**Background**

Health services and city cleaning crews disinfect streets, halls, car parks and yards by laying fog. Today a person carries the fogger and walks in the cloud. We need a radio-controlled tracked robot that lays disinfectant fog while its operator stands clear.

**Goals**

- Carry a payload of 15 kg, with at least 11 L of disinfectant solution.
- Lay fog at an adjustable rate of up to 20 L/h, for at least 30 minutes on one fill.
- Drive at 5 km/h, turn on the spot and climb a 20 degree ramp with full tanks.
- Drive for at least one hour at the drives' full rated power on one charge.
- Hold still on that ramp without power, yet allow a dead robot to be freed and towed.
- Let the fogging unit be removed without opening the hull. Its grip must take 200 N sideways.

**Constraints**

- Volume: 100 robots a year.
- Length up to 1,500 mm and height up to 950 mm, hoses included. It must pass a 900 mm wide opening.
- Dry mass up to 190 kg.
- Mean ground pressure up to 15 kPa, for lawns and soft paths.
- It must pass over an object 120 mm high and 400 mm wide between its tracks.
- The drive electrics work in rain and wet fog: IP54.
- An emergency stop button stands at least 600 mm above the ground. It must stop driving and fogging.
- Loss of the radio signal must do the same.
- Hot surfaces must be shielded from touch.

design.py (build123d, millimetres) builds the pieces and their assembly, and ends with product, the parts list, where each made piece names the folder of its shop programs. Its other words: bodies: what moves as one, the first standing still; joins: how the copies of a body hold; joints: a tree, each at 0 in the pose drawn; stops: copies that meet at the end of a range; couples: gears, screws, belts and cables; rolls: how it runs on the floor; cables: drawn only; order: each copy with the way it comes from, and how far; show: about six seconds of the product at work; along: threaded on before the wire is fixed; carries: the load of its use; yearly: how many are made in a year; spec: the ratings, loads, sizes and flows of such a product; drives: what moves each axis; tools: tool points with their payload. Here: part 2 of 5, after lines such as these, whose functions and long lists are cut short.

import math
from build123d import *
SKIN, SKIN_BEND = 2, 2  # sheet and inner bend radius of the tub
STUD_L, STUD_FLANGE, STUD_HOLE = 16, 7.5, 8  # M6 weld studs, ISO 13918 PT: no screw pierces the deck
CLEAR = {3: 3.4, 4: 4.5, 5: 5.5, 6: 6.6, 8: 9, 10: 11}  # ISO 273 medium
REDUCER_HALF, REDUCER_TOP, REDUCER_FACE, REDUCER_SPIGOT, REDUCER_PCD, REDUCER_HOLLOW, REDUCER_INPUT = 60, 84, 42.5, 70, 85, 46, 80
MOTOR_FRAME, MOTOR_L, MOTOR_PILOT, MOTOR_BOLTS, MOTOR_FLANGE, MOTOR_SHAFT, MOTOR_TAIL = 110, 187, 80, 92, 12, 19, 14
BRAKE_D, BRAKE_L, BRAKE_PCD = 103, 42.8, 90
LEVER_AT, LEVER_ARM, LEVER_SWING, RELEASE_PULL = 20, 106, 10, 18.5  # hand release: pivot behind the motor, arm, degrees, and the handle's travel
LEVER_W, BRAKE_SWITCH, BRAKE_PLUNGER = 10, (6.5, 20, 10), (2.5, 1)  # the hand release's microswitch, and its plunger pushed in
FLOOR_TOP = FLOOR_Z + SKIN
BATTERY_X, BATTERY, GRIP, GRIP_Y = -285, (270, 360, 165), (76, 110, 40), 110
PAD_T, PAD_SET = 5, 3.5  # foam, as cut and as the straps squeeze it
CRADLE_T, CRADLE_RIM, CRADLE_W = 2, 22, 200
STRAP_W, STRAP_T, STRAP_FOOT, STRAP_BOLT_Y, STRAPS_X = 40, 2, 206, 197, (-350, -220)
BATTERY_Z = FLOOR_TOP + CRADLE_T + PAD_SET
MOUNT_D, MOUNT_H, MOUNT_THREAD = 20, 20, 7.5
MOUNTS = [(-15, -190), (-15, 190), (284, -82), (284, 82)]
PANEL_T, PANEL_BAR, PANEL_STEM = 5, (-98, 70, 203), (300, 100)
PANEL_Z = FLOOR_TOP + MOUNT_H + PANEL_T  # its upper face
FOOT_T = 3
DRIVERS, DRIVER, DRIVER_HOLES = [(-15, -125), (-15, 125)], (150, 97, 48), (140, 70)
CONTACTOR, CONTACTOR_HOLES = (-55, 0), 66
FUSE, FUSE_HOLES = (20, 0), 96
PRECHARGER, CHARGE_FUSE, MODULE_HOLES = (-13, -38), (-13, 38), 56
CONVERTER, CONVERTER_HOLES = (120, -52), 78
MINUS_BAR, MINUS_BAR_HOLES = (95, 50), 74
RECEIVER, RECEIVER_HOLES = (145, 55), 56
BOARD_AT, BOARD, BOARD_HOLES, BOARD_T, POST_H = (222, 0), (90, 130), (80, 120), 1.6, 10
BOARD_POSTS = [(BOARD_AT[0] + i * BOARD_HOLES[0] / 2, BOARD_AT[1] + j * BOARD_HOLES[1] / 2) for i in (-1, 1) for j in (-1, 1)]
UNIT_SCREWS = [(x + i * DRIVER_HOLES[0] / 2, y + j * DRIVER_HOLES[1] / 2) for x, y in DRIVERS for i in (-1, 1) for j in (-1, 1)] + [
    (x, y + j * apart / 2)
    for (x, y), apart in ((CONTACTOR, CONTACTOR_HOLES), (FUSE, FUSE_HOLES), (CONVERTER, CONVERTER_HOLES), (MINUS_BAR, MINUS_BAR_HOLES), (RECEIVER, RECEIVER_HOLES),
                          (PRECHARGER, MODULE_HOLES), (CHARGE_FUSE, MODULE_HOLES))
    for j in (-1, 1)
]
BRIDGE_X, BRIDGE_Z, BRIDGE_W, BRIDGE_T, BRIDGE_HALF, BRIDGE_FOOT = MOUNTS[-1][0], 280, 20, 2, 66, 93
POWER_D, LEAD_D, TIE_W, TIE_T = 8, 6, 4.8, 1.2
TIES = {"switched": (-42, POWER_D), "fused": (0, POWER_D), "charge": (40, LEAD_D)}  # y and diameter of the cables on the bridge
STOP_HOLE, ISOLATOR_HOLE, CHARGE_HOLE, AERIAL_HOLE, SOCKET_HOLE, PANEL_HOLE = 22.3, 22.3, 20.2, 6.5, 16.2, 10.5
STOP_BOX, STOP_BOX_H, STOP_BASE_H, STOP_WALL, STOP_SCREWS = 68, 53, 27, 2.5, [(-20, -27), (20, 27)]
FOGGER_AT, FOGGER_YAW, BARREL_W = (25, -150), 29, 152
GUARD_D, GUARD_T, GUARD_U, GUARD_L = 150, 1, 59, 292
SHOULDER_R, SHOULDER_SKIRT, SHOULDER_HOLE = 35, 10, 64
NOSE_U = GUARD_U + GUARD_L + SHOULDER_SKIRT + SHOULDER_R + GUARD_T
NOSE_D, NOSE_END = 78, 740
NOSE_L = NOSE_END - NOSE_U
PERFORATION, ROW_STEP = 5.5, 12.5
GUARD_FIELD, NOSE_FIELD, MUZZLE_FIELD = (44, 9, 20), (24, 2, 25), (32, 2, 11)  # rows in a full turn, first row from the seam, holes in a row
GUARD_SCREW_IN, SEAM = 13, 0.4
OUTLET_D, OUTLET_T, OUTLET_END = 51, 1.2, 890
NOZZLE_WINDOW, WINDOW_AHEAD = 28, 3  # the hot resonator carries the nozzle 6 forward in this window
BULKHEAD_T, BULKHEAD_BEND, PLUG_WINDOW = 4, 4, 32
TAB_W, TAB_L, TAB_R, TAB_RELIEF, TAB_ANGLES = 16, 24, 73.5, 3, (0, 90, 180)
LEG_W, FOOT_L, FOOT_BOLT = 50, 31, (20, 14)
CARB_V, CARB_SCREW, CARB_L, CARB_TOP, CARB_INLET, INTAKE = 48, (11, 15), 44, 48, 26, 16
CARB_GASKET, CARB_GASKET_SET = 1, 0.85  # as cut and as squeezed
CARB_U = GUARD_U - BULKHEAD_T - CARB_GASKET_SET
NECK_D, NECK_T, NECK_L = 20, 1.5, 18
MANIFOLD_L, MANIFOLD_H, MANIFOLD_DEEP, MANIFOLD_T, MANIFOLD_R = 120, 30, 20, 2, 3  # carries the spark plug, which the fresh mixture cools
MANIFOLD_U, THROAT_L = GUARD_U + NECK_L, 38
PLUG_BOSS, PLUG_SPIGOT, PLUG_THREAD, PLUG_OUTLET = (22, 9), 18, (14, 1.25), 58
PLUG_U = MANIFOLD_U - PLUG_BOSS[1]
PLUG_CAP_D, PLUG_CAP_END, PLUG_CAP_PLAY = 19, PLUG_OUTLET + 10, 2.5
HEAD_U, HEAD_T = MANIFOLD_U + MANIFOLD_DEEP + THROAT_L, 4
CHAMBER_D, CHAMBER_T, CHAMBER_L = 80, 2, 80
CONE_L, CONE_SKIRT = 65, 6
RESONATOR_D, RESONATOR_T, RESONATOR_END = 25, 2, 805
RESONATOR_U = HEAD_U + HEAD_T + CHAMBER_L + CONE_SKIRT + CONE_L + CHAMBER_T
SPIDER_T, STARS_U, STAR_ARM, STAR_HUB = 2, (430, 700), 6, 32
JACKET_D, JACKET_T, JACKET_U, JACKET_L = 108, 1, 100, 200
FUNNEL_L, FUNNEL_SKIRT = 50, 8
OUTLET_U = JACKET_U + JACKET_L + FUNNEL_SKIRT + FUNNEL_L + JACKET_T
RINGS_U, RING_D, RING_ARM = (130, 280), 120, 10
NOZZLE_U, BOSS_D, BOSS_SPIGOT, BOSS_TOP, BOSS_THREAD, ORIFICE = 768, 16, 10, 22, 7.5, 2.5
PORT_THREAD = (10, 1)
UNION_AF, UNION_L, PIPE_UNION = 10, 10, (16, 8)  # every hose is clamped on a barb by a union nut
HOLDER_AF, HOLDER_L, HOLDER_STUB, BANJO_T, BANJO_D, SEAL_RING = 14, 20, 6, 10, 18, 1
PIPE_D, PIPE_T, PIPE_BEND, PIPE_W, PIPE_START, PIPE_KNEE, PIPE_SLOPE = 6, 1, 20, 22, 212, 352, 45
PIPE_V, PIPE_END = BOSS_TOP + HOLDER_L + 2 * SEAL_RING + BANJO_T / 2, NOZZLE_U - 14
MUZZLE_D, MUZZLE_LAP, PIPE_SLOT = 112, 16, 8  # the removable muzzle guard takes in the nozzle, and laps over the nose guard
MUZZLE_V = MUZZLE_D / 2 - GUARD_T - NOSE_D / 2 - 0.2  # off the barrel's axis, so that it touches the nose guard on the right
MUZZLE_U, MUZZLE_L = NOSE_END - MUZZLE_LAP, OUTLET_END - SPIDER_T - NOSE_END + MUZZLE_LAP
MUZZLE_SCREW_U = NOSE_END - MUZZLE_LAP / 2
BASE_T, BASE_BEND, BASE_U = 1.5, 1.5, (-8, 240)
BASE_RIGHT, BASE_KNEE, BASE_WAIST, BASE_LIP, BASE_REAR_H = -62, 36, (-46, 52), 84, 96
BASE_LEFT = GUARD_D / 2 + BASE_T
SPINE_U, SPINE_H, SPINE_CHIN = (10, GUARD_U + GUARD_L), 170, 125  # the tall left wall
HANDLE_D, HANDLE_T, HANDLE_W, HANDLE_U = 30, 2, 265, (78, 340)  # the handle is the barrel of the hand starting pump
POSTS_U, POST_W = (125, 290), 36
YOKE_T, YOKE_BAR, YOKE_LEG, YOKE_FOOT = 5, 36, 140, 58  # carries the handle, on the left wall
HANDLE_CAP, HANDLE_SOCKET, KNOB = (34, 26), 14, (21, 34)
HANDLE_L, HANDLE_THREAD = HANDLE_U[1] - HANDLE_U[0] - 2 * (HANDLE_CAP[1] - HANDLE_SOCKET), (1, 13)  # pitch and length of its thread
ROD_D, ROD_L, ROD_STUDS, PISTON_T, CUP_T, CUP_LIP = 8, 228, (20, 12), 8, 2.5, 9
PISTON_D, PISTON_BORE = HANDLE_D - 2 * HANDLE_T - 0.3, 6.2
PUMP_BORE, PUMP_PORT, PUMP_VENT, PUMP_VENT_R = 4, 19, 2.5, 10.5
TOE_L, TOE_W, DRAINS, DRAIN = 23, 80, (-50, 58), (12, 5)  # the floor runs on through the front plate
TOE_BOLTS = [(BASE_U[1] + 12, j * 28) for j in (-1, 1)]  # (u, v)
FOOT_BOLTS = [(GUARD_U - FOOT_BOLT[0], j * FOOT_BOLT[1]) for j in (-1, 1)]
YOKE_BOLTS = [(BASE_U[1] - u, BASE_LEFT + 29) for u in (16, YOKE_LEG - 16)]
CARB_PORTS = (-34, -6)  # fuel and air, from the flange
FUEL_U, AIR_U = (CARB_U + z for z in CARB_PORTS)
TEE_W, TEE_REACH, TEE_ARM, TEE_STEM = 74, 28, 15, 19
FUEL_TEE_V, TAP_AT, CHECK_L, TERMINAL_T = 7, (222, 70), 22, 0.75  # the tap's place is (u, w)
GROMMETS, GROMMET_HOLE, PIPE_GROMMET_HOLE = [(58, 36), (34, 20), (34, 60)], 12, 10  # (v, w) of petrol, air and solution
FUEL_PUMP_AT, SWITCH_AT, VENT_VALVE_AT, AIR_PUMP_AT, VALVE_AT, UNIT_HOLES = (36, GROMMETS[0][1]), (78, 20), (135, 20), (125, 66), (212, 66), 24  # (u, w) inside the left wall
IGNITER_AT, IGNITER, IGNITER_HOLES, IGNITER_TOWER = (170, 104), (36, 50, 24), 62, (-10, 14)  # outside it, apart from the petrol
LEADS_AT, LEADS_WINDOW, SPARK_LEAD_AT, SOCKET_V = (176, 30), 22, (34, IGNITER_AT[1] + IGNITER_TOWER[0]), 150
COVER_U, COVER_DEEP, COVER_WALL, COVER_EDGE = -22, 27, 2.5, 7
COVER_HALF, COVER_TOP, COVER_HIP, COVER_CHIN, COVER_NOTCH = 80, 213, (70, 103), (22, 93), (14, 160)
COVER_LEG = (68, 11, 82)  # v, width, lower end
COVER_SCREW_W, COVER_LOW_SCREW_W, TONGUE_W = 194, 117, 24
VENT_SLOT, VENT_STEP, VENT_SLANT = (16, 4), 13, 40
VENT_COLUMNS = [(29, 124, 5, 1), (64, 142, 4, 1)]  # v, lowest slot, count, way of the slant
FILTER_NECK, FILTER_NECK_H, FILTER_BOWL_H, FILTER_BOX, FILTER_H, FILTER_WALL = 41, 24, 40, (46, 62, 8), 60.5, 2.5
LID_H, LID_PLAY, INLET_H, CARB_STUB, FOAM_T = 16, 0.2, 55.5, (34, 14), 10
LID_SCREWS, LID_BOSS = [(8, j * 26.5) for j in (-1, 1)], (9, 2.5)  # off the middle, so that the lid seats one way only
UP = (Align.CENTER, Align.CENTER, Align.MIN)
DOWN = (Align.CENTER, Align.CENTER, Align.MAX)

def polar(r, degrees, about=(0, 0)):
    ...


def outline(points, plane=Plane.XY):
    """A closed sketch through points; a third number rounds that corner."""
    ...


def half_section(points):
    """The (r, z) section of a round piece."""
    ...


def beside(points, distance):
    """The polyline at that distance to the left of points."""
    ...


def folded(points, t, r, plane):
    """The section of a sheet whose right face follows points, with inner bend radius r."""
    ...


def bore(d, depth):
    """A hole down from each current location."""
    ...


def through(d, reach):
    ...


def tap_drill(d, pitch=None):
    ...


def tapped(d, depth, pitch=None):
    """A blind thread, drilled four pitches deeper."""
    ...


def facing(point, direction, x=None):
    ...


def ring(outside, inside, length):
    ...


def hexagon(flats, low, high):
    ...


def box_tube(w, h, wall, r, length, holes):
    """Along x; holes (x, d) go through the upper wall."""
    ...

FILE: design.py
def make_reducer_worm():
    """From the motor's face along z."""
    with BuildPart() as worm:
        with Locations((0, 0, 5)):
            Cylinder(15, REDUCER_INPUT + REDUCER_HALF - 13.1, align=UP)
        through(MOTOR_SHAFT, 42)
        Box(6, 12.3, 42, align=(Align.CENTER, Align.MIN, Align.MIN), mode=Mode.SUBTRACT)
    return worm.part


def make_motor_stator():
    with BuildPart() as stator:
        with BuildSketch():
            RectangleRounded(MOTOR_FRAME, MOTOR_FRAME, 8)
        extrude(amount=-MOTOR_L)
        with BuildSketch(Plane.XY.offset(-MOTOR_FLANGE)):  # the corners are cut away behind the flange
            with GridLocations(MOTOR_BOLTS + 12, MOTOR_BOLTS + 12, 2, 2):
                RectangleRounded(30, 30, 8)
        extrude(amount=-MOTOR_L, mode=Mode.SUBTRACT)
        Cylinder(MOTOR_PILOT / 2, 3.5, align=UP)
        with Locations((0, MOTOR_FRAME / 2, 50 - MOTOR_L)):  # sockets for phases and Hall sensors
            Box(48, 32, 36)
        with GridLocations(MOTOR_BOLTS, MOTOR_BOLTS, 2, 2):
            bore(CLEAR[8], MOTOR_FLANGE)
        with Locations((0, 0, -20)):
            bore(61, MOTOR_L - 50)
        through(MOTOR_SHAFT + 1.1, MOTOR_L)
        with Locations(Location((0, 0, -MOTOR_L), (0, 180, 0))):
            with PolarLocations(BRAKE_PCD / 2, 3, start_angle=90):
                bore(5, 12)
    return stator.part


def make_motor_rotor():
    with BuildPart() as rotor:
        r, journal, tail = MOTOR_SHAFT / 2, MOTOR_SHAFT / 2 + 0.5, MOTOR_TAIL / 2
        revolve(half_section([(0, -MOTOR_L - 22), (tail, -MOTOR_L - 22), (tail, -MOTOR_L), (journal, -MOTOR_L), (journal, 30.1 - MOTOR_L), (16, 30.1 - MOTOR_L), (16, 40 - MOTOR_L), (30, 40 - MOTOR_L), (30, -30), (16, -30),
                              (16, -20.1), (journal, -20.1), (journal, 5), (r, 5), (r, 40), (0, 40)]), axis=Axis.Z)
        with Locations((0, 0, 8)):  # the keys, as sold with the motor
            Box(6, 12, 28, align=(Align.CENTER, Align.MIN, Align.MIN))
        with Locations((0, 0, -MOTOR_L - 18)):
            Box(5, 9, 16, align=(Align.CENTER, Align.MIN, Align.MIN))
    return rotor.part


def make_brake_body():
    with BuildPart() as body:
        revolve(half_section([(15.5, 7.1), (BRAKE_D / 2 - 0.5, 7.1), (BRAKE_D / 2 - 0.5, 13), (BRAKE_D / 2, 13), (BRAKE_D / 2, BRAKE_L - 1), (BRAKE_D / 2 - 1, BRAKE_L), (15.5, BRAKE_L)]), axis=Axis.Z)
        with PolarLocations(BRAKE_PCD / 2, 3, start_angle=90):
            Cylinder(4.5, 8, align=UP)
            through(5.3, BRAKE_L)
        with Locations(*[facing((0, j * BRAKE_D / 2, LEVER_AT), (0, j, 0)) for j in (-1, 1)]):
            bore(6.1, 3)
    return body.part


def make_brake_lever():
    """The hand release: a stirrup on two pins, which draws the armature off the disc against the brake's springs."""
    r = BRAKE_D / 2 + 2
    with BuildPart() as lever:
        with BuildSketch(Plane.XY.offset(LEVER_AT)):
            Circle(r + 3)
            Rectangle(LEVER_ARM + 6, 6, align=(Align.MIN, Align.CENTER))
            Circle(r, mode=Mode.SUBTRACT)
            with Locations((-6, 0)):
                Rectangle(BRAKE_D, 2 * BRAKE_D, align=(Align.MAX, Align.CENTER), mode=Mode.SUBTRACT)
        extrude(amount=LEVER_W / 2, both=True)
        with Locations(*[facing((0, j * (r + 1), LEVER_AT), (0, j, 0)) for j in (-1, 1)]):
            Cylinder(3, 5.9, align=DOWN)
    return lever.part


def make_brake_switch():
    """Sits on the brake's rim, behind the stirrup, which keeps it closed only at rest."""
    (t, w, h), (d, out) = BRAKE_SWITCH, BRAKE_PLUNGER
    with BuildPart() as switch:
        with Locations(((BRAKE_D + t) / 2, 0, LEVER_AT + LEVER_W / 2 + out)):
            Box(t, w, h, align=UP)
            Box(t, w, h, align=(Align.MAX, Align.CENTER, Align.MIN))  # its saddle
            Cylinder(d / 2, out, align=DOWN)
        through(BRAKE_D, BRAKE_L)
    return switch.part


def make_release_body():
    """Goes through the wall from outside, z = 0."""
    with BuildPart() as body:
        add(hexagon(17, 0, 8))
        Cylinder(5, 20, align=DOWN)
        through(6.1, 20)
    return body.part


def make_release_handle():
    """Pulls both wires; a twist locks it anywhere"""
    tail = -20 - RELEASE_PULL
    with BuildPart() as handle:
        revolve(half_section([(0, tail - 10), (4.4, tail - 10), (4.4, tail), (3, tail), (3, 8), (6, 8), (6, 28), (0, 28)]), axis=Axis.Z)
        with Locations(facing((0, 0, 28), (1, 0, 0))):
            Cylinder(7, 56)
    return handle.part


def make_brake_disc():
    with BuildPart() as disc:
        Cylinder(39.5, 7, align=UP)
        Cylinder(15, 20, align=UP)
        through(MOTOR_TAIL, 20)
        Box(5, 9.3, 20, align=(Align.CENTER, Align.MIN, Align.MIN), mode=Mode.SUBTRACT)
    return disc.part


# ---- Electrics
def make_battery():
    with BuildPart() as pack:
        Box(*BATTERY, align=UP)
        fillet(pack.edges().filter_by(Axis.Z), 8)
        with Locations((0, -GRIP_Y, BATTERY[2]), (0, GRIP_Y, BATTERY[2])):  # two sunk carrying handles
            Box(*GRIP, align=DOWN, mode=Mode.SUBTRACT)
            Box(18, GRIP[1], 10, align=DOWN)
        with Locations((BATTERY[0] / 2, 0, BATTERY[2] - 45)):  # keyed plugs: load and charge
            Box(30, 36, 16)
            with Locations((0, 50, 0)):
                Box(20, 16, 10)
    return pack.part


def make_battery_cradle():
    half = BATTERY[0] / 2 + 1 + CRADLE_T
    with BuildPart() as cradle:
        extrude(folded([(-half, CRADLE_RIM), (-half, 0), (half, 0), (half, CRADLE_RIM)], CRADLE_T, SKIN_BEND, Plane.XZ), amount=CRADLE_W / 2, both=True)
        with BuildSketch():
            RectangleRounded(BATTERY[0] - 80, CRADLE_W - 80, 15)
        extrude(amount=CRADLE_T, mode=Mode.SUBTRACT)
    return cradle.part


def make_battery_pad():
    with BuildPart() as pad:
        with BuildSketch():
            RectangleRounded(BATTERY[0] - 6, CRADLE_W, 5)
        extrude(amount=PAD_T)
    return pad.part


def make_battery_strap():
    half, top = BATTERY[1] / 2 + 2.5, BATTERY_Z + BATTERY[2] - FLOOR_TOP
    with BuildPart() as strap:
        extrude(folded([(-STRAP_FOOT, 0), (-half, 0), (-half, top), (half, top), (half, 0), (STRAP_FOOT, 0)], STRAP_T, SKIN_BEND, Plane.YZ), amount=STRAP_W / 2, both=True)
        with Locations((0, -STRAP_BOLT_Y), (0, STRAP_BOLT_Y)):
            through(CLEAR[6], 2 * STRAP_T)
    return strap.part


def make_electronics_plate():
    (back, step, wide), (front, narrow) = PANEL_BAR, PANEL_STEM
    side = [(back, wide, 6), (step, wide, 6), (step, narrow, 6), (front, narrow, 6)]
    with BuildPart() as plate:
        extrude(outline([(x, -y, r) for x, y, r in side] + side[::-1]), amount=PANEL_T)
        with Locations(*MOUNTS):
            through(CLEAR[6], PANEL_T)
        with Locations(*UNIT_SCREWS):
            through(4, PANEL_T)
        with Locations(*BOARD_POSTS):
            through(3, PANEL_T)
    return plate.part


def make_cable_bridge():
    """Takes the weight of the long cables off their terminals."""
    top = BRIDGE_Z - BRIDGE_T - PANEL_Z
    with BuildPart() as bridge:
        extrude(folded([(-BRIDGE_FOOT, 0), (-BRIDGE_HALF, 0), (-BRIDGE_HALF, top), (BRIDGE_HALF, top), (BRIDGE_HALF, 0), (BRIDGE_FOOT, 0)], BRIDGE_T, SKIN_BEND, Plane.YZ), amount=BRIDGE_W / 2, both=True)
        with Locations(*[(0, y) for _, y in MOUNTS[2:]]):
            through(CLEAR[6], 2 * BRIDGE_T)
        with Locations(*[(0, y + j * (d + 3) / 2, top) for y, d in TIES.values() for j in (-1, 1)]):
            Box(TIE_W + 1.2, 3, 2 * BRIDGE_T, mode=Mode.SUBTRACT)
    return bridge.part


def cable_tie(d):
    """Round a cable that lies on z = 0."""
    with BuildPart() as tie:
        for grow, mode in ((TIE_T, Mode.ADD), (0, Mode.SUBTRACT)):
            r, low = d / 2 + grow, -BRIDGE_T - grow
            extrude(outline([(-r, low, grow), (r, low, grow), (r, d + grow, r - 0.5), (-r, d + grow, r - 0.5)], Plane.YZ), amount=TIE_W / 2, both=True, mode=mode)
        with Locations((0, 0, d + TIE_T / 2)):
            Box(TIE_W + 3, 6, 5, align=UP)
    return tie.part


def make_power_tie():
    return cable_tie(POWER_D)


def make_lead_tie():
    return cable_tie(LEAD_D)


def make_rubber_mount():
    with BuildPart() as mount:
        Cylinder(MOUNT_D / 2, MOUNT_H, align=UP)
        with Locations((0, 0, MOUNT_THREAD), (0, 0, MOUNT_H)):
            bore(6, MOUNT_THREAD)
    return mount.part


def footed(size, apart, studs=()):
    """A boxed unit on a foot with two holes along y; studs (y, d, high) are its terminals."""
    with BuildPart() as unit:
        with BuildSketch():
            RectangleRounded(size[0], apart + 12, 4)
        extrude(amount=FOOT_T)
        with BuildSketch():
            RectangleRounded(size[0], size[1], 4)
        extrude(amount=size[2])
        with GridLocations(0, apart, 1, 2):
            through(CLEAR[4], FOOT_T)
        for y, d, high in studs:
            with Locations((0, y, size[2])):
                add(hexagon(1.6 * d, 0, 0.8 * d))
                Cylinder(d / 2, high, align=UP)
    return unit.part


def make_contactor():
    return footed((45, 52, 62), CONTACTOR_HOLES, [(-14, 6, 14), (14, 6, 14)])


def make_fuse_holder():
    with BuildPart() as holder:
        add(footed((28, 80, 16), FUSE_HOLES, [(-30, 6, 14), (30, 6, 14)]))
        with Locations((0, 0, 16)):
            Box(20, 34, 10, align=UP)
    return holder.part


def make_precharger():
    return footed((28, 42, 24), MODULE_HOLES)


def make_charge_fuse():
    return footed((28, 42, 30), MODULE_HOLES)


def make_converter():
    with BuildPart() as converter:
        add(footed((74, 62, 32), CONVERTER_HOLES))
        with Locations((0, 0, 32)):
            with GridLocations(8, 0, 8, 1):
                Box(4, 62, 8, align=DOWN, mode=Mode.SUBTRACT)
    return converter.part


def make_minus_bar():
    return footed((20, 60, 16), MINUS_BAR_HOLES, [(y, 5, 10) for y in (-22.5, -7.5, 7.5, 22.5)])


def make_receiver():
    return footed((28, 42, 15), RECEIVER_HOLES)


def make_motor_driver():
    long, wide, high = DRIVER
    with BuildPart() as driver:
        Box(long, wide, FOOT_T, align=UP)
        Box(long - 24, wide, high, align=UP)
        with Locations((0, 0, high)):
            with GridLocations(0, 10, 1, 9):
                Box(long, 6, 10, align=DOWN, mode=Mode.SUBTRACT)
        with Locations((long / 2 - 12, 0, 26), (12 - long / 2, 0, 26)):  # plug-in terminals: motor and signals in front, supply behind
            Box(20, 54, 14)
        with GridLocations(*DRIVER_HOLES, 2, 2):
            through(CLEAR[4], FOOT_T)
    return driver.part


def make_control_board():
    with BuildPart() as board:
        Box(*BOARD, BOARD_T, align=UP)
        with GridLocations(*BOARD_HOLES, 2, 2):
            through(3.2, BOARD_T)
    return board.part


def make_board_post():
    with BuildPart() as post:
        add(hexagon(5.5, 0, POST_H))
        Cylinder(1.5, 6, align=DOWN)
        with Locations((0, 0, POST_H)):
            bore(3, 7)
    return post.part


def panel_nut(flats, thread, high):
    with BuildPart() as nut:
        add(hexagon(flats, 0, high))
        through(thread, high)
    return nut.part


def stop_shell(high):
    with BuildPart() as shell:
        with BuildSketch():
            RectangleRounded(STOP_BOX, STOP_BOX, 5)
        extrude(amount=high)
        with BuildSketch(Plane.XY.offset(STOP_WALL)):
            RectangleRounded(STOP_BOX - 2 * STOP_WALL, STOP_BOX - 2 * STOP_WALL, 5 - STOP_WALL)
        extrude(amount=high, mode=Mode.SUBTRACT)
    return shell.part


def make_stop_base():
    with BuildPart() as base:
        add(stop_shell(STOP_BASE_H))
        through(20.4, STOP_WALL)
        with Locations(*STOP_SCREWS):
            through(CLEAR[4], STOP_WALL)
    return base.part


def make_stop_lid():
    with BuildPart() as lid:
        add(stop_shell(STOP_BOX_H - STOP_BASE_H))
        through(STOP_HOLE, STOP_WALL)
    return lid.part


def make_stop_body():
    with BuildPart() as body:
        Cylinder(14.75, 11, align=UP)
        fillet(body.edges().group_by(Axis.Z)[-1], 1.2)
        Cylinder(11, 13, align=DOWN)
        with Locations((0, 0, 11)):
            bore(18.2, 6)
    return body.part


def make_stop_head():
    with BuildPart() as head:
        revolve(half_section([(0, 10), (9, 10), (9, 20), (20, 20, 1.5), (20, 39, 9.5), (0, 39)]), axis=Axis.Z)
    return head.part


def make_stop_contacts():
    with BuildPart() as contacts:
        with Locations((0, 0, -13)):
            Box(29.5, 29.5, 6, align=DOWN)
            Box(20, 38, 34, align=DOWN)
    return contacts.part


def make_switch_nut():
    return panel_nut(27, 22, 5)


def make_isolator_body():
    """Goes through the wall from inside; the nut is outside."""
    with BuildPart() as body:
        with Locations((0, 0, -SKIN)):
            Cylinder(11, 20, align=UP)
            Cylinder(21, 34, align=DOWN)
        with Locations((-11, 0, -SKIN - 34), (11, 0, -SKIN - 34)):
            Cylinder(4, 16, align=DOWN)
        with Locations((0, 0, 20 - SKIN)):
            bore(12.1, 14)
        with Locations((0, 0, 9 - SKIN)):  # the key's collar turns in this groove
            through(15.2, 1.6)
    return body.part


def make_isolator_key():
    with BuildPart() as key:
        with Locations((0, 0, 6 - SKIN)):
            Cylinder(6, 20, align=UP)
        with Locations((0, 0, 9 - SKIN)):
            Cylinder(7.5, 3)
        with Locations((0, 0, 20)):
            Box(6, 20, 22, align=UP)
    return key.part


def make_charge_socket():
    """Its contacts are sleeves, sunk in the insert."""
    with BuildPart() as socket:
        revolve(half_section([(0, -8.5), (10, -8.5), (10, -2.5), (12, -2.5), (12, 0), (10, 0), (10, 13), (8.5, 13), (8.5, 1), (7.5, 1), (7.5, 12), (0, 12)]), axis=Axis.Z)
        with Locations((-4, 0, -8.5), (4, 0, -8.5)):
            Cylinder(1.25, 5, align=DOWN)
        with Locations((-4, 0, 12), (4, 0, 12)):
            bore(2.6, 10)
    return socket.part


def make_charge_nut():
    return panel_nut(23, 20, 2)


def make_charge_cap():
    with BuildPart() as cap:
        revolve(half_section([(10, 3), (12, 3), (12, 13, 1), (0, 13), (0, 11), (10, 11)]), axis=Axis.Z)
    return cap.part


def make_aerial():
    with BuildPart() as aerial:
        revolve(half_section([(0, -11), (3.175, -11), (3.175, 0), (5.5, 0), (5.5, 12), (4, 50, 3), (0, 50)]), axis=Axis.Z)
    return aerial.part


def make_aerial_nut():
    return panel_nut(8, 6.35, 2)


def make_deck_socket():
    with BuildPart() as socket:
        add(hexagon(20, 0, 4))
        Cylinder(8, 24)
    return socket.part


def make_fogger_plug():
    """Right-angled: its leads leave along x."""
    with BuildPart() as plug:
        revolve(half_section([(8, 5), (10, 5), (10, 18), (9, 18), (9, LEADS_AT[1] + 10, 4), (0, LEADS_AT[1] + 10), (0, 12), (8, 12)]), axis=Axis.Z)
        with Locations(facing((0, 0, LEADS_AT[1] + 1), (1, 0, 0))):
            Cylinder(7, 18, align=UP)
    return plug.part


def make_socket_nut():
    return panel_nut(22, 16, 5)


# ---- Fogger: engine. z runs along the barrel, x to its left
def make_bulkhead():
    """Closes the guard, carries the carburettors and stands on the base."""
    t, root, foot = BULKHEAD_T, TAB_R - BULKHEAD_T - BULKHEAD_BEND - 1.5, BASE_T - BARREL_W
    with BuildPart() as tab:
        extrude(folded([(root - 1, -t), (TAB_R, -t), (TAB_R, TAB_L)], t, BULKHEAD_BEND, Plane.XZ), amount=TAB_W / 2, both=True)
        with Locations(facing((TAB_R, 0, GUARD_SCREW_IN), (1, 0, 0))):
            bore(4, t)
    with BuildPart() as bulkhead:
        with BuildSketch(Plane.XY.offset(-t)):
            Circle(GUARD_D / 2)
            with Locations(*[Location(polar(root, a), a) for a in TAB_ANGLES]):
                Rectangle(GUARD_D / 4, TAB_W + 2 * TAB_RELIEF, align=(Align.MIN, Align.CENTER), mode=Mode.SUBTRACT)
        extrude(amount=t)
        with Locations(*[Rot(0, 0, a) for a in TAB_ANGLES]):
            add(tab.part)
        extrude(folded([(-GUARD_D / 4, 0), (foot, 0), (foot, -FOOT_L)], t, BULKHEAD_BEND, Plane.YZ), amount=LEG_W / 2, both=True)
        with Locations(*[facing((v, foot, u - GUARD_U), (0, -1, 0)) for u, v in FOOT_BOLTS]):
            bore(STUD_HOLE, t)
        bore(PLUG_WINDOW, t)
        with Locations((-CARB_V, 0), (CARB_V, 0)):
            bore(INTAKE, t)
            with Locations(*[(k * CARB_SCREW[0], k * CARB_SCREW[1]) for k in (-1, 1)]):
                bore(4, t)
    return bulkhead.part


def make_intake_neck():
    return ring(NECK_D, NECK_D - 2 * NECK_T, NECK_L)


def make_manifold():
    """Joins both necks to the throat; the spark plug stands between the necks."""
    with BuildPart() as manifold:
        add(box_tube(MANIFOLD_H, MANIFOLD_DEEP, MANIFOLD_T, MANIFOLD_R, MANIFOLD_L, [(0, RESONATOR_D - 2 * RESONATOR_T)]))
        for v, d in ((-CARB_V, INTAKE), (0, PLUG_SPIGOT), (CARB_V, INTAKE)):
            with Locations((v, 0, -MANIFOLD_DEEP / 2)):
                through(d, MANIFOLD_T)
    return manifold.part


def make_manifold_cap():
    with BuildPart() as cap:
        with BuildSketch():
            RectangleRounded(MANIFOLD_H, MANIFOLD_DEEP, MANIFOLD_R)
        extrude(amount=MANIFOLD_T)
    return cap.part


def make_plug_boss():
    """Stands on the manifold, z = 0."""
    (d, high), spigot, hole = PLUG_BOSS, PLUG_SPIGOT / 2 - 0.05, PLUG_THREAD[0] / 2
    with BuildPart() as boss:
        revolve(half_section([(hole, -MANIFOLD_T), (spigot - 0.3, -MANIFOLD_T), (spigot, 0.3 - MANIFOLD_T), (spigot, 0), (d / 2, 0), (d / 2, high - 0.5), (d / 2 - 0.5, high), (hole, high)]), axis=Axis.Z)
    return boss.part


def make_throat():
    return ring(RESONATOR_D, RESONATOR_D - 2 * RESONATOR_T, THROAT_L)


def make_chamber_head():
    return ring(CHAMBER_D, RESONATOR_D - 2 * RESONATOR_T, HEAD_T)


def make_chamber():
    return ring(CHAMBER_D, CHAMBER_D - 2 * CHAMBER_T, CHAMBER_L)


def spun(mandrel, t):
    """A shell outside the mandrel's line (r, z, corner radius), which starts at the centre hole."""
    outer = [(x, y, p[2] + t if len(p) > 2 else 0) for (x, y, _), p in zip(beside(mandrel, -t), mandrel)]
    with BuildPart() as shell:
        revolve(half_section(mandrel + outer[::-1]), axis=Axis.Z)
    return shell.part


def cone_line(hole, nose, d, length, skirt):
    return [(hole / 2, 0), (nose / 2, 0, 2), (d / 2, length, 10), (d / 2, length + skirt)]


CHAMBER_CONE = cone_line(RESONATOR_D - 2 * RESONATOR_T, RESONATOR_D + 5, CHAMBER_D - 2 * CHAMBER_T, CONE_L, CONE_SKIRT)
JACKET_CONE = cone_line(OUTLET_D - 2 * OUTLET_T, OUTLET_D + 5, JACKET_D - 2 * JACKET_T, FUNNEL_L, FUNNEL_SKIRT)
SHOULDER = [(SHOULDER_HOLE / 2, 0), (GUARD_D / 2 - GUARD_T, 0, SHOULDER_R), (GUARD_D / 2 - GUARD_T, SHOULDER_R + SHOULDER_SKIRT)]


def make_chamber_cone():
    return spun(CHAMBER_CONE, CHAMBER_T)


def make_jacket_cone():
    return spun(JACKET_CONE, JACKET_T)


def make_guard_shoulder():
    return spun(SHOULDER, GUARD_T)


def side_holed(d, wall, length, at, hole):
    with BuildPart() as tube:
        add(ring(d, d - 2 * wall, length))
        with Locations(facing((d / 2, 0, at), (1, 0, 0))):
            bore(hole, d / 2)
    return tube.part


def make_resonator():
    return side_holed(RESONATOR_D, RESONATOR_T, RESONATOR_END - RESONATOR_U, NOZZLE_U - RESONATOR_U, BOSS_SPIGOT)


def make_outlet_tube():
    return side_holed(OUTLET_D, OUTLET_T, OUTLET_END - OUTLET_U, NOZZLE_U + WINDOW_AHEAD - OUTLET_U, NOZZLE_WINDOW)


def make_jacket():
    return ring(JACKET_D, JACKET_D - 2 * JACKET_T, JACKET_L)


def spider(inside, hub, outside, arm, count, start):
    with BuildPart() as part:
        with BuildSketch():
            with PolarLocations(outside / 4, count, start_angle=start):
                Rectangle(outside / 2 + 2, arm)
            Circle(hub / 2)
            Circle(outside / 2, mode=Mode.INTERSECT)
            Circle(inside / 2, mode=Mode.SUBTRACT)
        extrude(amount=SPIDER_T)
    return part.part


def make_centring_star():
    """Slides in the outlet tube, so that the hot resonator can grow."""
    return spider(RESONATOR_D + 0.2, STAR_HUB, OUTLET_D - 2 * OUTLET_T - 0.5, STAR_ARM, 3, 30)


def make_jacket_ring():
    return spider(JACKET_D + 0.2, RING_D, GUARD_D - 2 * GUARD_T - 0.4, RING_ARM, 4, 45)


def make_nose_ring():
    """Closes the muzzle guard behind the nozzle; its slot is open below, so that the engine can be lowered past the solution pipe."""
    with BuildPart() as plate:
        with BuildSketch():
            with Locations((MUZZLE_V, 0)):
                Circle(MUZZLE_D / 2 - GUARD_T - 0.2)
            Circle(OUTLET_D / 2 + 0.1, mode=Mode.SUBTRACT)
            with Locations((PIPE_V, 0)):
                Circle(PIPE_SLOT / 2, mode=Mode.SUBTRACT)
                Rectangle(PIPE_SLOT, MUZZLE_D, align=(Align.CENTER, Align.MAX), mode=Mode.SUBTRACT)
        extrude(amount=SPIDER_T)
    return plate.part


def make_muzzle_ring():
    """Closes the muzzle guard in front, round the tube's mouth."""
    with BuildPart() as plate:
        Cylinder(MUZZLE_D / 2, SPIDER_T, align=UP)
        with Locations((-MUZZLE_V, 0)):
            through(OUTLET_D + 2, SPIDER_T)
    return plate.part


def perforations(count, length):
    """(place along the barrel, diameter) of the holes in one row."""
    return [(length / 2 + (k - (count - 1) / 2) * ROW_STEP, PERFORATION) for k in range(count)]


GUARD_SCREWS = {a + 90: [(GUARD_SCREW_IN, CLEAR[4])] for a in TAB_ANGLES}  # by their angle from the seam
GUARD_SCREWS[90].append((GUARD_L - GUARD_SCREW_IN, CLEAR[4]))


def stave(d, length, angle, holes=()):
    """One strip of a shell: its faces, less the two long edges, and these edges."""
    with BuildPart() as strip:
        revolve(half_section([(d / 2 - GUARD_T, 0), (d / 2, 0), (d / 2, length), (d / 2 - GUARD_T, length)]), axis=Axis.Z, revolution_arc=angle)
        for z, size in holes:
            with Locations(Rot(0, 0, angle / 2) * Location((d / 2, 0, z), (0, 90, 0))):
                through(size, 2 * GUARD_T)
    edges = strip.faces().filter_by(GeomType.PLANE).sort_by(SortBy.AREA)[-2:].sort_by(Axis.Y)
    return [f for f in strip.faces() if f not in edges], edges


def perforated(d, length, field, screws):
    """A rolled shell with its seam in the plain underside: a pattern of strips, each with one row of holes."""
    rows, lowest, count = field
    step, gap, row = 360 / rows, math.degrees(SEAM / d), perforations(count, length)
    margin, (first, last) = stave(d, length, (lowest - 0.5) * step - gap)
    start, end = Rot(0, 0, gap - 90), Rot(0, 0, 270 - (lowest - 0.5) * step)
    faces, plain = [*[f.moved(place) for f in margin for place in (start, end)], first.moved(start), last.moved(end)], stave(d, length, step, row)[0]
    for k in range(lowest, rows - lowest + 1):
        extra = screws.get(round(k * step, 3))
        faces += [f.moved(Rot(0, 0, (k - 0.5) * step - 90)) for f in (stave(d, length, step, row + extra)[0] if extra else plain)]
    return Part([Solid(Shell(faces))])


def make_guard():
    return perforated(GUARD_D, GUARD_L, GUARD_FIELD, GUARD_SCREWS)


def make_nose_guard():
    return perforated(NOSE_D, NOSE_L, NOSE_FIELD, {270: [(MUZZLE_SCREW_U - NOSE_U, CLEAR[4])]})


def make_muzzle_guard():
    return perforated(MUZZLE_D, MUZZLE_L, MUZZLE_FIELD, {270: [(MUZZLE_SCREW_U - MUZZLE_U, CLEAR[4])]})


def make_nozzle_boss():
    """Stands on the resonator's outside, z = 0."""
    r, spigot, top = BOSS_D / 2, BOSS_SPIGOT / 2 - 0.05, BOSS_TOP - RESONATOR_D / 2
    with BuildPart() as boss:
        revolve(half_section([(0, -2), (spigot - 0.3, -2), (spigot, -1.7), (spigot, 0), (r, 0), (r, top - 0.5), (r - 0.5, top), (0, top)]), axis=Axis.Z)
        with Locations((0, 0, top)):
            bore(PORT_THREAD[0], BOSS_THREAD)
            bore(tap_drill(*PORT_THREAD), BOSS_THREAD + 1.5)
        through(4, top)
    return boss.part


def make_nozzle():
    """Meters the solution: about 40 L/h with the tap wide open."""
    r = PORT_THREAD[0] / 2
    with BuildPart() as nozzle:
        with BuildSketch():
            RegularPolygon(HOLDER_AF / 2, 6, major_radius=False)
        extrude(amount=HOLDER_L)
        revolve(half_section([(0, -HOLDER_STUB - 1), (r - 0.7, -HOLDER_STUB - 1), (r, -HOLDER_STUB - 0.3), (r, -2), (r - 0.8, -2), (r - 0.8, 0), (0, 0)]), axis=Axis.Z)
        with Locations((0, 0, HOLDER_L)):
            tapped(PORT_THREAD[0], 10, PORT_THREAD[1])
            bore(4, HOLDER_L + HOLDER_STUB - 2)
        with Locations((0, 0, 2 - HOLDER_STUB)):  # the drill's point leads into the orifice
            Cone(0, 2, 0.73, align=DOWN, mode=Mode.SUBTRACT)
        through(ORIFICE, HOLDER_L)
    return nozzle.part


def make_sealing_ring():
    return ring(14, 10.2, SEAL_RING)


def make_banjo_eye():
    with BuildPart() as eye:
        Cylinder(BANJO_D / 2, BANJO_T)
        with Locations(facing((20, 0, 0), (1, 0, 0))):
            Cylinder(4.5, 15, align=DOWN)
            bore(PIPE_D + 0.1, 20 - (NOZZLE_U - PIPE_END))
            bore(3, 20)
        through(10.1, BANJO_T)
        revolve(half_section([(5, -2.5), (6.5, 0), (5, 2.5)]), axis=Axis.Z, mode=Mode.SUBTRACT)
    return eye.part


def make_banjo_bolt():
    with BuildPart() as bolt:
        add(hexagon(14, 0, 6))
        Cylinder(5, 20, align=DOWN)
        with Locations((0, 0, -3)):
            bore(4, 17)
        with Locations(facing((0, 0, -SEAL_RING - BANJO_T / 2), (1, 0, 0))):
            through(3, 6)
    return bolt.part


PIPE_RISE = BARREL_W - PIPE_W
PIPE_LINE = [(PIPE_START, 0, PIPE_W), (PIPE_KNEE, 0, PIPE_W), (PIPE_KNEE + PIPE_RISE / math.tan(math.radians(PIPE_SLOPE)), 0, BARREL_W), (PIPE_END, 0, BARREL_W)]


def make_solution_pipe():
    with BuildPart() as pipe:
        with BuildLine():
            FilletPolyline(*PIPE_LINE, radius=PIPE_BEND)
        with BuildSketch(Plane(origin=PIPE_LINE[0], z_dir=(1, 0, 0))):
            Circle(PIPE_D / 2)
            Circle(PIPE_D / 2 - PIPE_T, mode=Mode.SUBTRACT)
        sweep()
    return pipe.part


def make_spark_plug():
    with BuildPart() as plug:
        add(hexagon(20.8, 4, 14))
        revolve(half_section([(0, -16), (1.2, -16), (1.2, -12.7), (7, -12.7), (7, 0), (9.8, 0), (9.8, 16), (6, 18), (6, 46), (3, 46), (3, 54), (0, 54)]), axis=Axis.Z)
    return plug.part


def make_plug_cap():
    r, end = PLUG_CAP_D / 2, PLUG_CAP_END
    with BuildPart() as cap:
        revolve(half_section([(5.8, 28), (r, 28), (r, end, 5), (0, end), (0, 54), (3, 54), (3, 46), (5.8, 46)]), axis=Axis.Z)
        with Locations(facing((0, -6, PLUG_OUTLET), (0, -1, 0))):
            Cylinder(6, 20, align=UP)
    return cap.part


def union(length=UNION_L):
    """A port for 4 x 6 hose along z, with the nut that clamps the hose on its barb."""
    with BuildPart() as port:
        Cylinder(4, length, align=UP)
        add(hexagon(UNION_AF, length - 8, length))
        with Locations((0, 0, length)):
            bore(6, 6)
            Cone(2.4, 1.9, 6, align=DOWN)
    return port.part


def make_carburettor():
    """With its diaphragm valve and fuel pump inside. The flange lies on z = 0, the air comes from +y."""
    with BuildPart() as carb:
        with BuildSketch():
            RectangleRounded(36, 44, 5)
        extrude(amount=-CARB_L)
        with Locations((0, 0, -CARB_INLET)):
            Box(2 * (CARB_L - CARB_INLET), CARB_TOP, 2 * (CARB_L - CARB_INLET), align=(Align.CENTER, Align.MIN, Align.CENTER))
        with Locations(facing((0, CARB_TOP + CARB_STUB[1], -CARB_INLET), (0, 1, 0))):
            Cylinder(CARB_STUB[0] / 2, CARB_STUB[1], align=DOWN)
            bore(14, CARB_TOP + CARB_STUB[1])
        with Locations(*[facing((0, -22, z), (0, -1, 0)) for z in CARB_PORTS]):
            add(union(14))
        bore(INTAKE, CARB_INLET + 8)
        with Locations(*[(k * CARB_SCREW[0], k * CARB_SCREW[1]) for k in (-1, 1)]):
            bore(CLEAR[4], CARB_L)
        with Locations(Location((0, COVER_SCREW_W - BARREL_W, -CARB_L), (180, 0, 0))):
            bore(5, 9)
        with Locations(Location((0, CARB_TOP + CARB_STUB[1] / 2, -CARB_INLET - CARB_STUB[0] / 2), (180, 0, 0))):
            bore(4, 8)
    return carb.part

def make_carburettor_gasket():
    with BuildPart() as gasket:
        with BuildSketch():
            RectangleRounded(34, 44, 5)
            Circle(INTAKE / 2, mode=Mode.SUBTRACT)
            with Locations(*[(k * CARB_SCREW[0], k * CARB_SCREW[1]) for k in (-1, 1)]):
                Circle(CLEAR[4] / 2, mode=Mode.SUBTRACT)
        extrude(amount=CARB_GASKET)
    return gasket.part


# ---- Fogger: base, handle and blue parts
BASE_SIDE = [(BASE_WAIST[0], BASE_LIP), BASE_WAIST, (BASE_RIGHT, BASE_KNEE), (BASE_RIGHT, 0), (BASE_LEFT, 0)]
WALL_SCREWS = [(u + i * UNIT_HOLES / 2, w) for u, w in (FUEL_PUMP_AT, SWITCH_AT) for i in (-1, 1)]
IGNITER_SCREWS = [(IGNITER_AT[0] + i * IGNITER_HOLES / 2, IGNITER_AT[1]) for i in (-1, 1)]
EARTH_SCREW = (GUARD_U + GUARD_SCREW_IN, BARREL_W)  # goes into the engine's bulkhead
YOKE_SCREWS = [*[(u + i * UNIT_HOLES / 2, w) for u, w in (VENT_VALVE_AT, AIR_PUMP_AT, VALVE_AT) for i in (-1, 1)], (GUARD_U + GUARD_L - GUARD_SCREW_IN, BARREL_W)]


def make_fogger_base():
    rear, front = BASE_U
    side = [(rear, 0), (front, 0), (front, BASE_REAR_H + 4, 3), (SPINE_U[1], SPINE_CHIN, 10), (SPINE_U[1], SPINE_H, 10), (SPINE_U[0], SPINE_H, 10), (SPINE_U[0], BASE_REAR_H, 5), (rear, BASE_REAR_H)]
    with BuildPart() as base:
        extrude(folded([*BASE_SIDE, (BASE_LEFT, SPINE_H)], BASE_T, BASE_BEND, Plane.YZ), amount=SPINE_U[1], both=True)
        extrude(outline(side, Plane.XZ), amount=GUARD_D, both=True, mode=Mode.INTERSECT)
        extrude(outline([(front, -TOE_W / 2), (front + TOE_L, -TOE_W / 2, 6), (front + TOE_L, TOE_W / 2, 6), (front, TOE_W / 2)]), amount=BASE_T, dir=(0, 0, 1))
        with Locations(*TOE_BOLTS):
            through(STUD_HOLE, BASE_T)
        with BuildSketch(Plane.XZ.offset(-BASE_LEFT)):
            for points, d in (([*WALL_SCREWS, *YOKE_SCREWS, *IGNITER_SCREWS, EARTH_SCREW], CLEAR[4]), ([(AIR_U, TEE_W)], PANEL_HOLE), ([LEADS_AT], GROMMET_HOLE), ([SPARK_LEAD_AT], PIPE_GROMMET_HOLE)):
                with Locations(*points):
                    Circle(d / 2)
        extrude(amount=BASE_T, mode=Mode.SUBTRACT)
        with Locations(facing((TAP_AT[0], BASE_WAIST[0], TAP_AT[1]), (0, -1, 0))):
            bore(PANEL_HOLE, BASE_T)
    return base.part


def base_end():
    corner = BASE_T + BASE_BEND
    return [BASE_SIDE[0], (*BASE_SIDE[1], BASE_BEND), *[(*p, corner) for p in BASE_SIDE[2:]], (BASE_LEFT, BASE_REAR_H)]


def make_base_rear_plate():
    tongue, half = COVER_LOW_SCREW_W + 9, TONGUE_W / 2
    with BuildPart() as plate:
        extrude(outline([*base_end(), (half, BASE_REAR_H, 3), (half, tongue, 6), (-half, tongue, 6), (-half, BASE_REAR_H, 3), (BASE_WAIST[0], BASE_REAR_H, 3)][1:]), amount=BASE_T, dir=(0, 0, 1))
        for points, d in ((GROMMETS, GROMMET_HOLE), ([(FUEL_TEE_V, TEE_W)], PANEL_HOLE), ([(0, COVER_LOW_SCREW_W)], 3)):
            with Locations(*points):
                through(d, BASE_T)
    return plate.part


def make_base_front_plate():
    with BuildPart() as plate:
        extrude(outline([*base_end(), (0, BASE_REAR_H), (0, BASE_LIP)]), amount=BASE_T, dir=(0, 0, 1))
        with Locations((0, BARREL_W)):  # the guard lies in this cradle
            through(GUARD_D, BASE_T)
        with Locations((PIPE_V, PIPE_W)):
            through(PIPE_GROMMET_HOLE, BASE_T)
        Box(TOE_W + 0.4, 2 * BASE_T, 2 * BASE_T, mode=Mode.SUBTRACT)
        with Locations(*[(v, 0) for v in DRAINS]):
            Box(DRAIN[0], 2 * DRAIN[1], 2 * BASE_T, mode=Mode.SUBTRACT)
    return plate.part


def make_handle_yoke():
    """Two posts on a bar, and a leg whose foot is bolted to the deck."""
    (rear, front), leg, low, top = (GUARD_U, GUARD_U + GUARD_L), BASE_U[1], SPINE_H - YOKE_BAR, HANDLE_W - HANDLE_D / 2
    posts = [p for u in POSTS_U[::-1] for p in ((u + POST_W / 2, SPINE_H, 8), (u + POST_W / 2, top), (u - POST_W / 2, top), (u - POST_W / 2, SPINE_H, 8))]
    side = [(rear, low, 10), (leg - YOKE_LEG, low, 15), (leg - YOKE_LEG, 0), (leg, 0), (leg, low, 15), (front, low, 10), (front, SPINE_H, 10), *posts, (rear, SPINE_H, 10)]
    with BuildPart() as yoke:
        extrude(folded([(BASE_LEFT, top), (BASE_LEFT, 0), (BASE_LEFT + YOKE_FOOT, 0)], YOKE_T, YOKE_T, Plane.YZ), amount=front, both=True)
        extrude(outline(side, Plane.XZ), amount=GUARD_D, both=True, mode=Mode.INTERSECT)
        for points, d in (([*YOKE_SCREWS, EARTH_SCREW], CLEAR[4]), (IGNITER_SCREWS, 4), ([LEADS_AT], LEADS_WINDOW)):
            with Locations(*[facing((u, BASE_LEFT, w), (0, 1, 0)) for u, w in points]):
                through(d, YOKE_T)
        with Locations(*YOKE_BOLTS):
            through(STUD_HOLE, YOKE_T)
    return yoke.part


def make_handle_tube():
    r, hole = HANDLE_D / 2, HANDLE_D / 2 - HANDLE_T
    with BuildPart() as tube:
        revolve(half_section([(hole, 0), (r, 0), (r, HANDLE_L), (hole + 0.6, HANDLE_L), (hole, HANDLE_L - 2)]), axis=Axis.Z)
    return tube.part


def handle_end(socket):
    r, long = HANDLE_CAP[0] / 2, HANDLE_CAP[1]
    with BuildPart() as cap:
        revolve(half_section([(0, HANDLE_SOCKET), (socket / 2, HANDLE_SOCKET), (socket / 2, 0.5), (socket / 2 + 0.5, 0), (r, 0), (r, long, 5), (0, long)]), axis=Axis.Z)
    return cap.part


def make_handle_cap():
    """Closes the pump; the air leaves by a port underneath"""
    with BuildPart() as cap:
        add(handle_end(HANDLE_D + 0.1))
        through(PUMP_BORE, PUMP_PORT + PUMP_BORE)
        with Locations(facing((0, -HANDLE_CAP[0] / 2, PUMP_PORT), (0, -1, 0))):
            bore(5, 8)
            bore(tap_drill(5), HANDLE_CAP[0] / 2)
    return cap.part


def make_pump_guide():
    """Screws on the tube, guides the rod, and lets the air in."""
    with BuildPart() as guide:
        add(handle_end(HANDLE_D))
        through(ROD_D + 0.2, HANDLE_CAP[1])
        with PolarLocations(PUMP_VENT_R, 2):
            through(PUMP_VENT, HANDLE_CAP[1])
    return guide.part


def make_pump_rod():
    """From the piston's shoulder to the knob's, with an M6 stud at each end."""
    r, (rear, front) = ROD_D / 2, ROD_STUDS
    with BuildPart() as rod:
        revolve(half_section([(0, -rear), (2.4, -rear), (3, 0.6 - rear), (3, 0), (r, 0), (r, ROD_L - 2), (r - 0.4, ROD_L), (2.3, ROD_L), (2.3, ROD_L + 2), (3, ROD_L + 2),
                              (3, ROD_L + front - 0.6), (2.4, ROD_L + front), (0, ROD_L + front)]), axis=Axis.Z)
    return rod.part


def make_pump_piston():
    """Backs the cup and takes the side load; on the way out the air passes round both."""
    return ring(PISTON_D, PISTON_BORE, PISTON_T)


def make_pump_cup():
    r = HANDLE_D / 2 - HANDLE_T
    with BuildPart() as cup:
        revolve(half_section([(3, 0), (r - 0.5, 0, 2), (r + 0.3, CUP_LIP), (r - 1, CUP_LIP), (r - 2.5, CUP_T, 0.8), (3, CUP_T)]), axis=Axis.Z)
    return cup.part


def make_handle_knob():
    r, long = KNOB[0] / 2, KNOB[1]
    with BuildPart() as knob:
        revolve(half_section([(0, 0), (r - 0.5, 0), (r, 0.5), (r, long, 3), (0, long)]), axis=Axis.Z)
        with Locations(Rot(180, 0, 0)):
            tapped(6, ROD_STUDS[1] + 3)
    return knob.part


def cover_outline(inset, plane):
    (hip_v, hip_w), (chin_v, chin_w), (notch_v, notch_w) = COVER_HIP, COVER_CHIN, COVER_NOTCH
    side = [(chin_v, chin_w, 30), (hip_v, hip_w, 14), (COVER_HALF, hip_w + 28, 30), (COVER_HALF, COVER_TOP, 20), (notch_v, COVER_TOP, 20), (notch_v, notch_w, 9)]
    corners = side + [(-v, w, r) for v, w, r in side[::-1]]
    line = beside([corners[-1], *corners, corners[0]], inset)[1:-1]
    return outline([(v, w, c[2] - math.copysign(inset, turn)) for (v, w, turn), c in zip(line, corners)], plane)


def make_carburettor_cover():
    """Its face lies on z = 0; x is v and y is w."""
    wall, reach = COVER_WALL, CARB_U - CARB_L - COVER_U
    short = BASE_U[0] - BASE_T - COVER_U
    with BuildPart() as room:
        extrude(cover_outline(wall, Plane.XY.offset(wall)), amount=COVER_DEEP, dir=(0, 0, 1))
        fillet(room.edges().group_by(Axis.Z)[0], COVER_EDGE - wall)
    with BuildPart() as cover:
        extrude(cover_outline(0, Plane.XY), amount=COVER_DEEP, dir=(0, 0, 1))
        fillet(cover.edges().group_by(Axis.Z)[0], COVER_EDGE)
        with BuildSketch(Plane.XY.offset(COVER_EDGE - 2)):
            with Locations(*[(j * COVER_LEG[0], COVER_LEG[2]) for j in (-1, 1)]):
                RectangleRounded(COVER_LEG[1], 36, 4, align=(Align.CENTER, Align.MIN))
        extrude(amount=short - COVER_EDGE + 2)
        add(room.part, mode=Mode.SUBTRACT)
        with Locations((0, COVER_HIP[1] + 5, short)):  # room for the base's rear plate
            Box(3 * COVER_HALF, COVER_TOP, COVER_DEEP, align=(Align.CENTER, Align.MAX, Align.MIN), mode=Mode.SUBTRACT)
        with Locations((0, BARREL_W, PLUG_U - PLUG_CAP_END - PLUG_CAP_PLAY - COVER_U)):  # room for the plug cap
            Cylinder(PLUG_CAP_D / 2 + PLUG_CAP_PLAY, COVER_DEEP, align=UP, mode=Mode.SUBTRACT)
        with BuildSketch():
            for v, low, count, slant in VENT_COLUMNS:
                with Locations(*[Location((j * v, low + k * VENT_STEP), j * slant * VENT_SLANT) for j in (-1, 1) for k in range(count)]):
                    SlotOverall(*VENT_SLOT)
        extrude(amount=wall + 2, mode=Mode.SUBTRACT)
        for points, long, d in (([(j * CARB_V, COVER_SCREW_W) for j in (-1, 1)], reach, CLEAR[5]), ([(0, COVER_LOW_SCREW_W)], short, CLEAR[4])):
            with Locations(*[(*p, wall / 2) for p in points]):
                Cylinder(d + 2.5, 7, align=UP)
                Cylinder(d, long - wall / 2, align=UP)
            with Locations(*points):
                through(d, long)
                through(2 * d + 0.5, 5)
    return cover.part


def filter_box(grow):
    long, wide, r = FILTER_BOX
    RectangleRounded(long + 2 * grow, wide + 2 * grow, r + grow)


def make_filter_housing():
    wall, ledge = FILTER_WALL, FILTER_WALL + 3
    with BuildPart() as housing:
        for inset, mode in ((0, Mode.ADD), (ledge, Mode.SUBTRACT)):
            with BuildSketch(Plane.XY.offset(FILTER_NECK_H)):
                Circle(FILTER_NECK / 2 - inset)
            with BuildSketch(Plane.XY.offset(FILTER_BOWL_H - 6)):
                RectangleRounded(FILTER_BOX[0] - 2 * inset - 2, FILTER_BOX[1] - 2 * inset - 6, 16 - inset)
            with BuildSketch(Plane.XY.offset(FILTER_BOWL_H)):
                filter_box(-inset)
            loft(mode=mode)
        Cylinder(FILTER_NECK / 2, FILTER_NECK_H, align=UP)
        through(FILTER_NECK - 2 * ledge, FILTER_NECK_H)
        through(CARB_STUB[0] + 0.3, CARB_STUB[1])
        with BuildSketch(Plane.XY.offset(FILTER_BOWL_H)):
            filter_box(0)
            RectangleRounded(FILTER_BOX[0] - 2 * wall, FILTER_BOX[1] - 2 * wall, FILTER_BOX[2] - wall, mode=Mode.SUBTRACT)
        extrude(amount=FILTER_H - FILTER_BOWL_H)
        with Locations(*[(*p, FILTER_H - LID_BOSS[1]) for p in LID_SCREWS]):
            Cylinder(LID_BOSS[0] / 2 - 0.5, FILTER_H - LID_BOSS[1] - FILTER_BOWL_H - FOAM_T, align=DOWN)
            Box(LID_BOSS[0] + 1, 2 * LID_BOSS[0], LID_BOSS[1], align=UP, mode=Mode.SUBTRACT)  # the lid's bosses sink into these notches
            bore(2.3, FOAM_T)
        with Locations((FILTER_BOX[0] / 2, 0, INLET_H)):  # air inlet
            Box(3 * wall, 42, 7, mode=Mode.SUBTRACT)
        with Locations(facing((-FILTER_NECK / 2, 0, CARB_STUB[1] / 2), (-1, 0, 0))):
            through(CLEAR[4], 6)
    return housing.part


def make_filter_lid():
    """Its underside lies on z = 0."""
    wall, low = FILTER_WALL, INLET_H - FILTER_H
    with BuildPart() as lid:
        with BuildSketch(Plane.XY.offset(wall)):
            filter_box(wall + LID_PLAY)
        extrude(amount=-LID_H)
        fillet(lid.edges().group_by(Axis.Z)[-1], 2)
        with BuildSketch():
            filter_box(LID_PLAY)
        extrude(amount=-LID_H, mode=Mode.SUBTRACT)
        with GridLocations(0, 22, 1, 2):  # ribs that keep the foam down
            Box(FILTER_BOX[0] - 16, 2, FILTER_H - FILTER_BOWL_H - FOAM_T + 0.5, align=DOWN)
        with Locations(*LID_SCREWS):
            Box(LID_BOSS[0], LID_BOSS[0] + 2, LID_BOSS[1], align=DOWN)
            Cylinder(3, wall, align=UP, mode=Mode.SUBTRACT)
            through(3.2, LID_BOSS[1])
        with Locations((FILTER_BOX[0] / 2, 0, low)):  # air inlet
            with GridLocations(0, 11, 1, 4):
                Box(4 * wall, 9, 7, mode=Mode.SUBTRACT)
    return lid.part


def make_filter_foam():
    with BuildPart() as foam:
        with BuildSketch():
            filter_box(-FILTER_WALL)
        extrude(amount=FOAM_T)
    return foam.part


def wall_unit(size, *ports):
    """A small bought unit with two M4 holes in its back, z = 0; ports are (point, direction)."""
    with BuildPart() as unit:
        Box(*size, align=UP)
        fillet(unit.edges().filter_by(Axis.Z), 4)
        with Locations(*[facing(*port) for port in ports]):
            add(union())
        with Locations(*[Location((i * UNIT_HOLES / 2, 0, 0), (180, 0, 0)) for i in (-1, 1)]):
            bore(4, 9)
    return unit.part


VALVE_PORT, FUEL_IN_PORT = GUARD_D / 2 - PIPE_V, GUARD_D / 2 - GROMMETS[0][0]  # from the wall
FUEL_PUMP, SWITCH, VENT_VALVE, AIR_PUMP, VALVE, PORT_STEP = (48, 32, 34), (32, 28, 20), (32, 28, 26), (58, 32, 34), (36, 32, 36), 8


def make_igniter():
    with BuildPart() as igniter:
        add(footed(IGNITER, IGNITER_HOLES))
        with Locations(facing((IGNITER_TOWER[0], -IGNITER[1] / 2, IGNITER_TOWER[1]), (0, -1, 0))):
            Cylinder(4, 14, align=UP)
    return igniter.part


def make_earth_terminal():
    with BuildPart() as terminal:
        with BuildSketch():
            Circle(4)
            Rectangle(12, 4, align=(Align.MIN, Align.CENTER))
            Circle(2.15, mode=Mode.SUBTRACT)
        extrude(amount=TERMINAL_T)
        with Locations(facing((7, 0, 2.2), (1, 0, 0))):
            Cylinder(2.15, 10, align=UP)
    return terminal.part


def make_air_pump():
    return wall_unit(AIR_PUMP, ((-AIR_PUMP[0] / 2, TEE_W - AIR_PUMP_AT[1], TEE_REACH), (-1, 0, 0)))


def make_pressure_switch():
    return wall_unit(SWITCH, *[((i * PORT_STEP, 0, SWITCH[2]), (0, 0, 1)) for i in (-1, 1)])


def make_fuel_pump():
    return wall_unit(FUEL_PUMP, ((-FUEL_PUMP[0] / 2, 0, FUEL_IN_PORT), (-1, 0, 0)), ((FUEL_U - FUEL_PUMP_AT[0], 0, FUEL_PUMP[2]), (0, 0, 1)))


def make_vent_valve():
    """The check valve screws into its inlet; its exhaust is underneath."""
    with BuildPart() as valve:
        add(wall_unit(VENT_VALVE, ((PORT_STEP, 0, VENT_VALVE[2]), (0, 0, 1))))
        with Locations((-PORT_STEP, 0, VENT_VALVE[2]), facing((0, -VENT_VALVE[1] / 2, VENT_VALVE[2] / 2), (0, -1, 0))):
            bore(5, 7)
    return valve.part


def make_solution_valve():
    return wall_unit(VALVE, ((0, 0, VALVE[2]), (0, 0, 1)), ((-VALVE[0] / 2, 0, VALVE_PORT), (-1, 0, 0)))


def make_check_valve():
    with BuildPart() as valve:
        Cylinder(2.5, 5, align=DOWN)
        add(hexagon(UNION_AF, 0, CHECK_L - UNION_L))
        with Locations((0, 0, CHECK_L - UNION_L)):
            add(union())
        through(2.4, CHECK_L)
    return valve.part


def make_hose_tee():
    """Its stem goes through the wall, z = 0; its arms point along x and y."""
    with BuildPart() as tee:
        add(hexagon(14, 0, 4))
        revolve(half_section([(0, -TEE_STEM), (1.9, -TEE_STEM), (2.4, 4 - TEE_STEM), (5, 4 - TEE_STEM), (5, 2), (4.5, 2), (4.5, TEE_REACH), (0, TEE_REACH)]), axis=Axis.Z)
        with Locations((0, 0, TEE_REACH)):
            Box(10, 10, 10)
        with Locations(*[facing((*polar(TEE_ARM - UNION_L, a), TEE_REACH), (*polar(1, a), 0)) for a in (0, 90)]):
            add(union())
    return tee.part


def make_union_nut():
    with BuildPart() as nut:
        add(hexagon(12, 0, UNION_L))
        through(PORT_THREAD[0], 7)
        through(6.2, UNION_L)
    return nut.part


def make_pipe_union():
    """The pipe ends at z = 0, and a cutting ring grips it."""
    hose_side, pipe_side = PIPE_UNION
    with BuildPart() as part:
        add(hexagon(12, UNION_L - hose_side, 0))
        add(hexagon(12, 0.5, pipe_side))
        Cylinder(5, 2)
        with Locations(Location((0, 0, UNION_L - hose_side), (180, 0, 0))):
            add(union())
        Cylinder(PIPE_D / 2, pipe_side, align=UP, mode=Mode.SUBTRACT)
        through(3, hose_side)
    return part.part


def make_tap_body():
    """Goes through the wall from inside; the wall's inner face is z = 0."""
    with BuildPart() as tap:
        Box(18, 16, 20, align=DOWN)
        Cylinder(5, 8, align=UP)
        with Locations(facing((-9, 0, -11), (-1, 0, 0)), facing((0, 0, -20), (0, 0, -1))):
            add(union())
        with Locations((0, 0, 8)):
            bore(5.1, 20)
        with Locations((0, 0, -5.9)):
            bore(8.1, 6.1)  # the plug's chamber
    return tap.part


def make_tap_spindle(d=5):
    with BuildPart() as spindle:
        with Locations((0, 0, -12)):
            Cylinder(d / 2, 30, align=UP)
            Cylinder(4, 6, align=UP)  # the plug, which keeps it in its body
        with Locations((3, 0, 18)):
            Box(3, 5, 8, align=DOWN, mode=Mode.SUBTRACT)
    return spindle.part
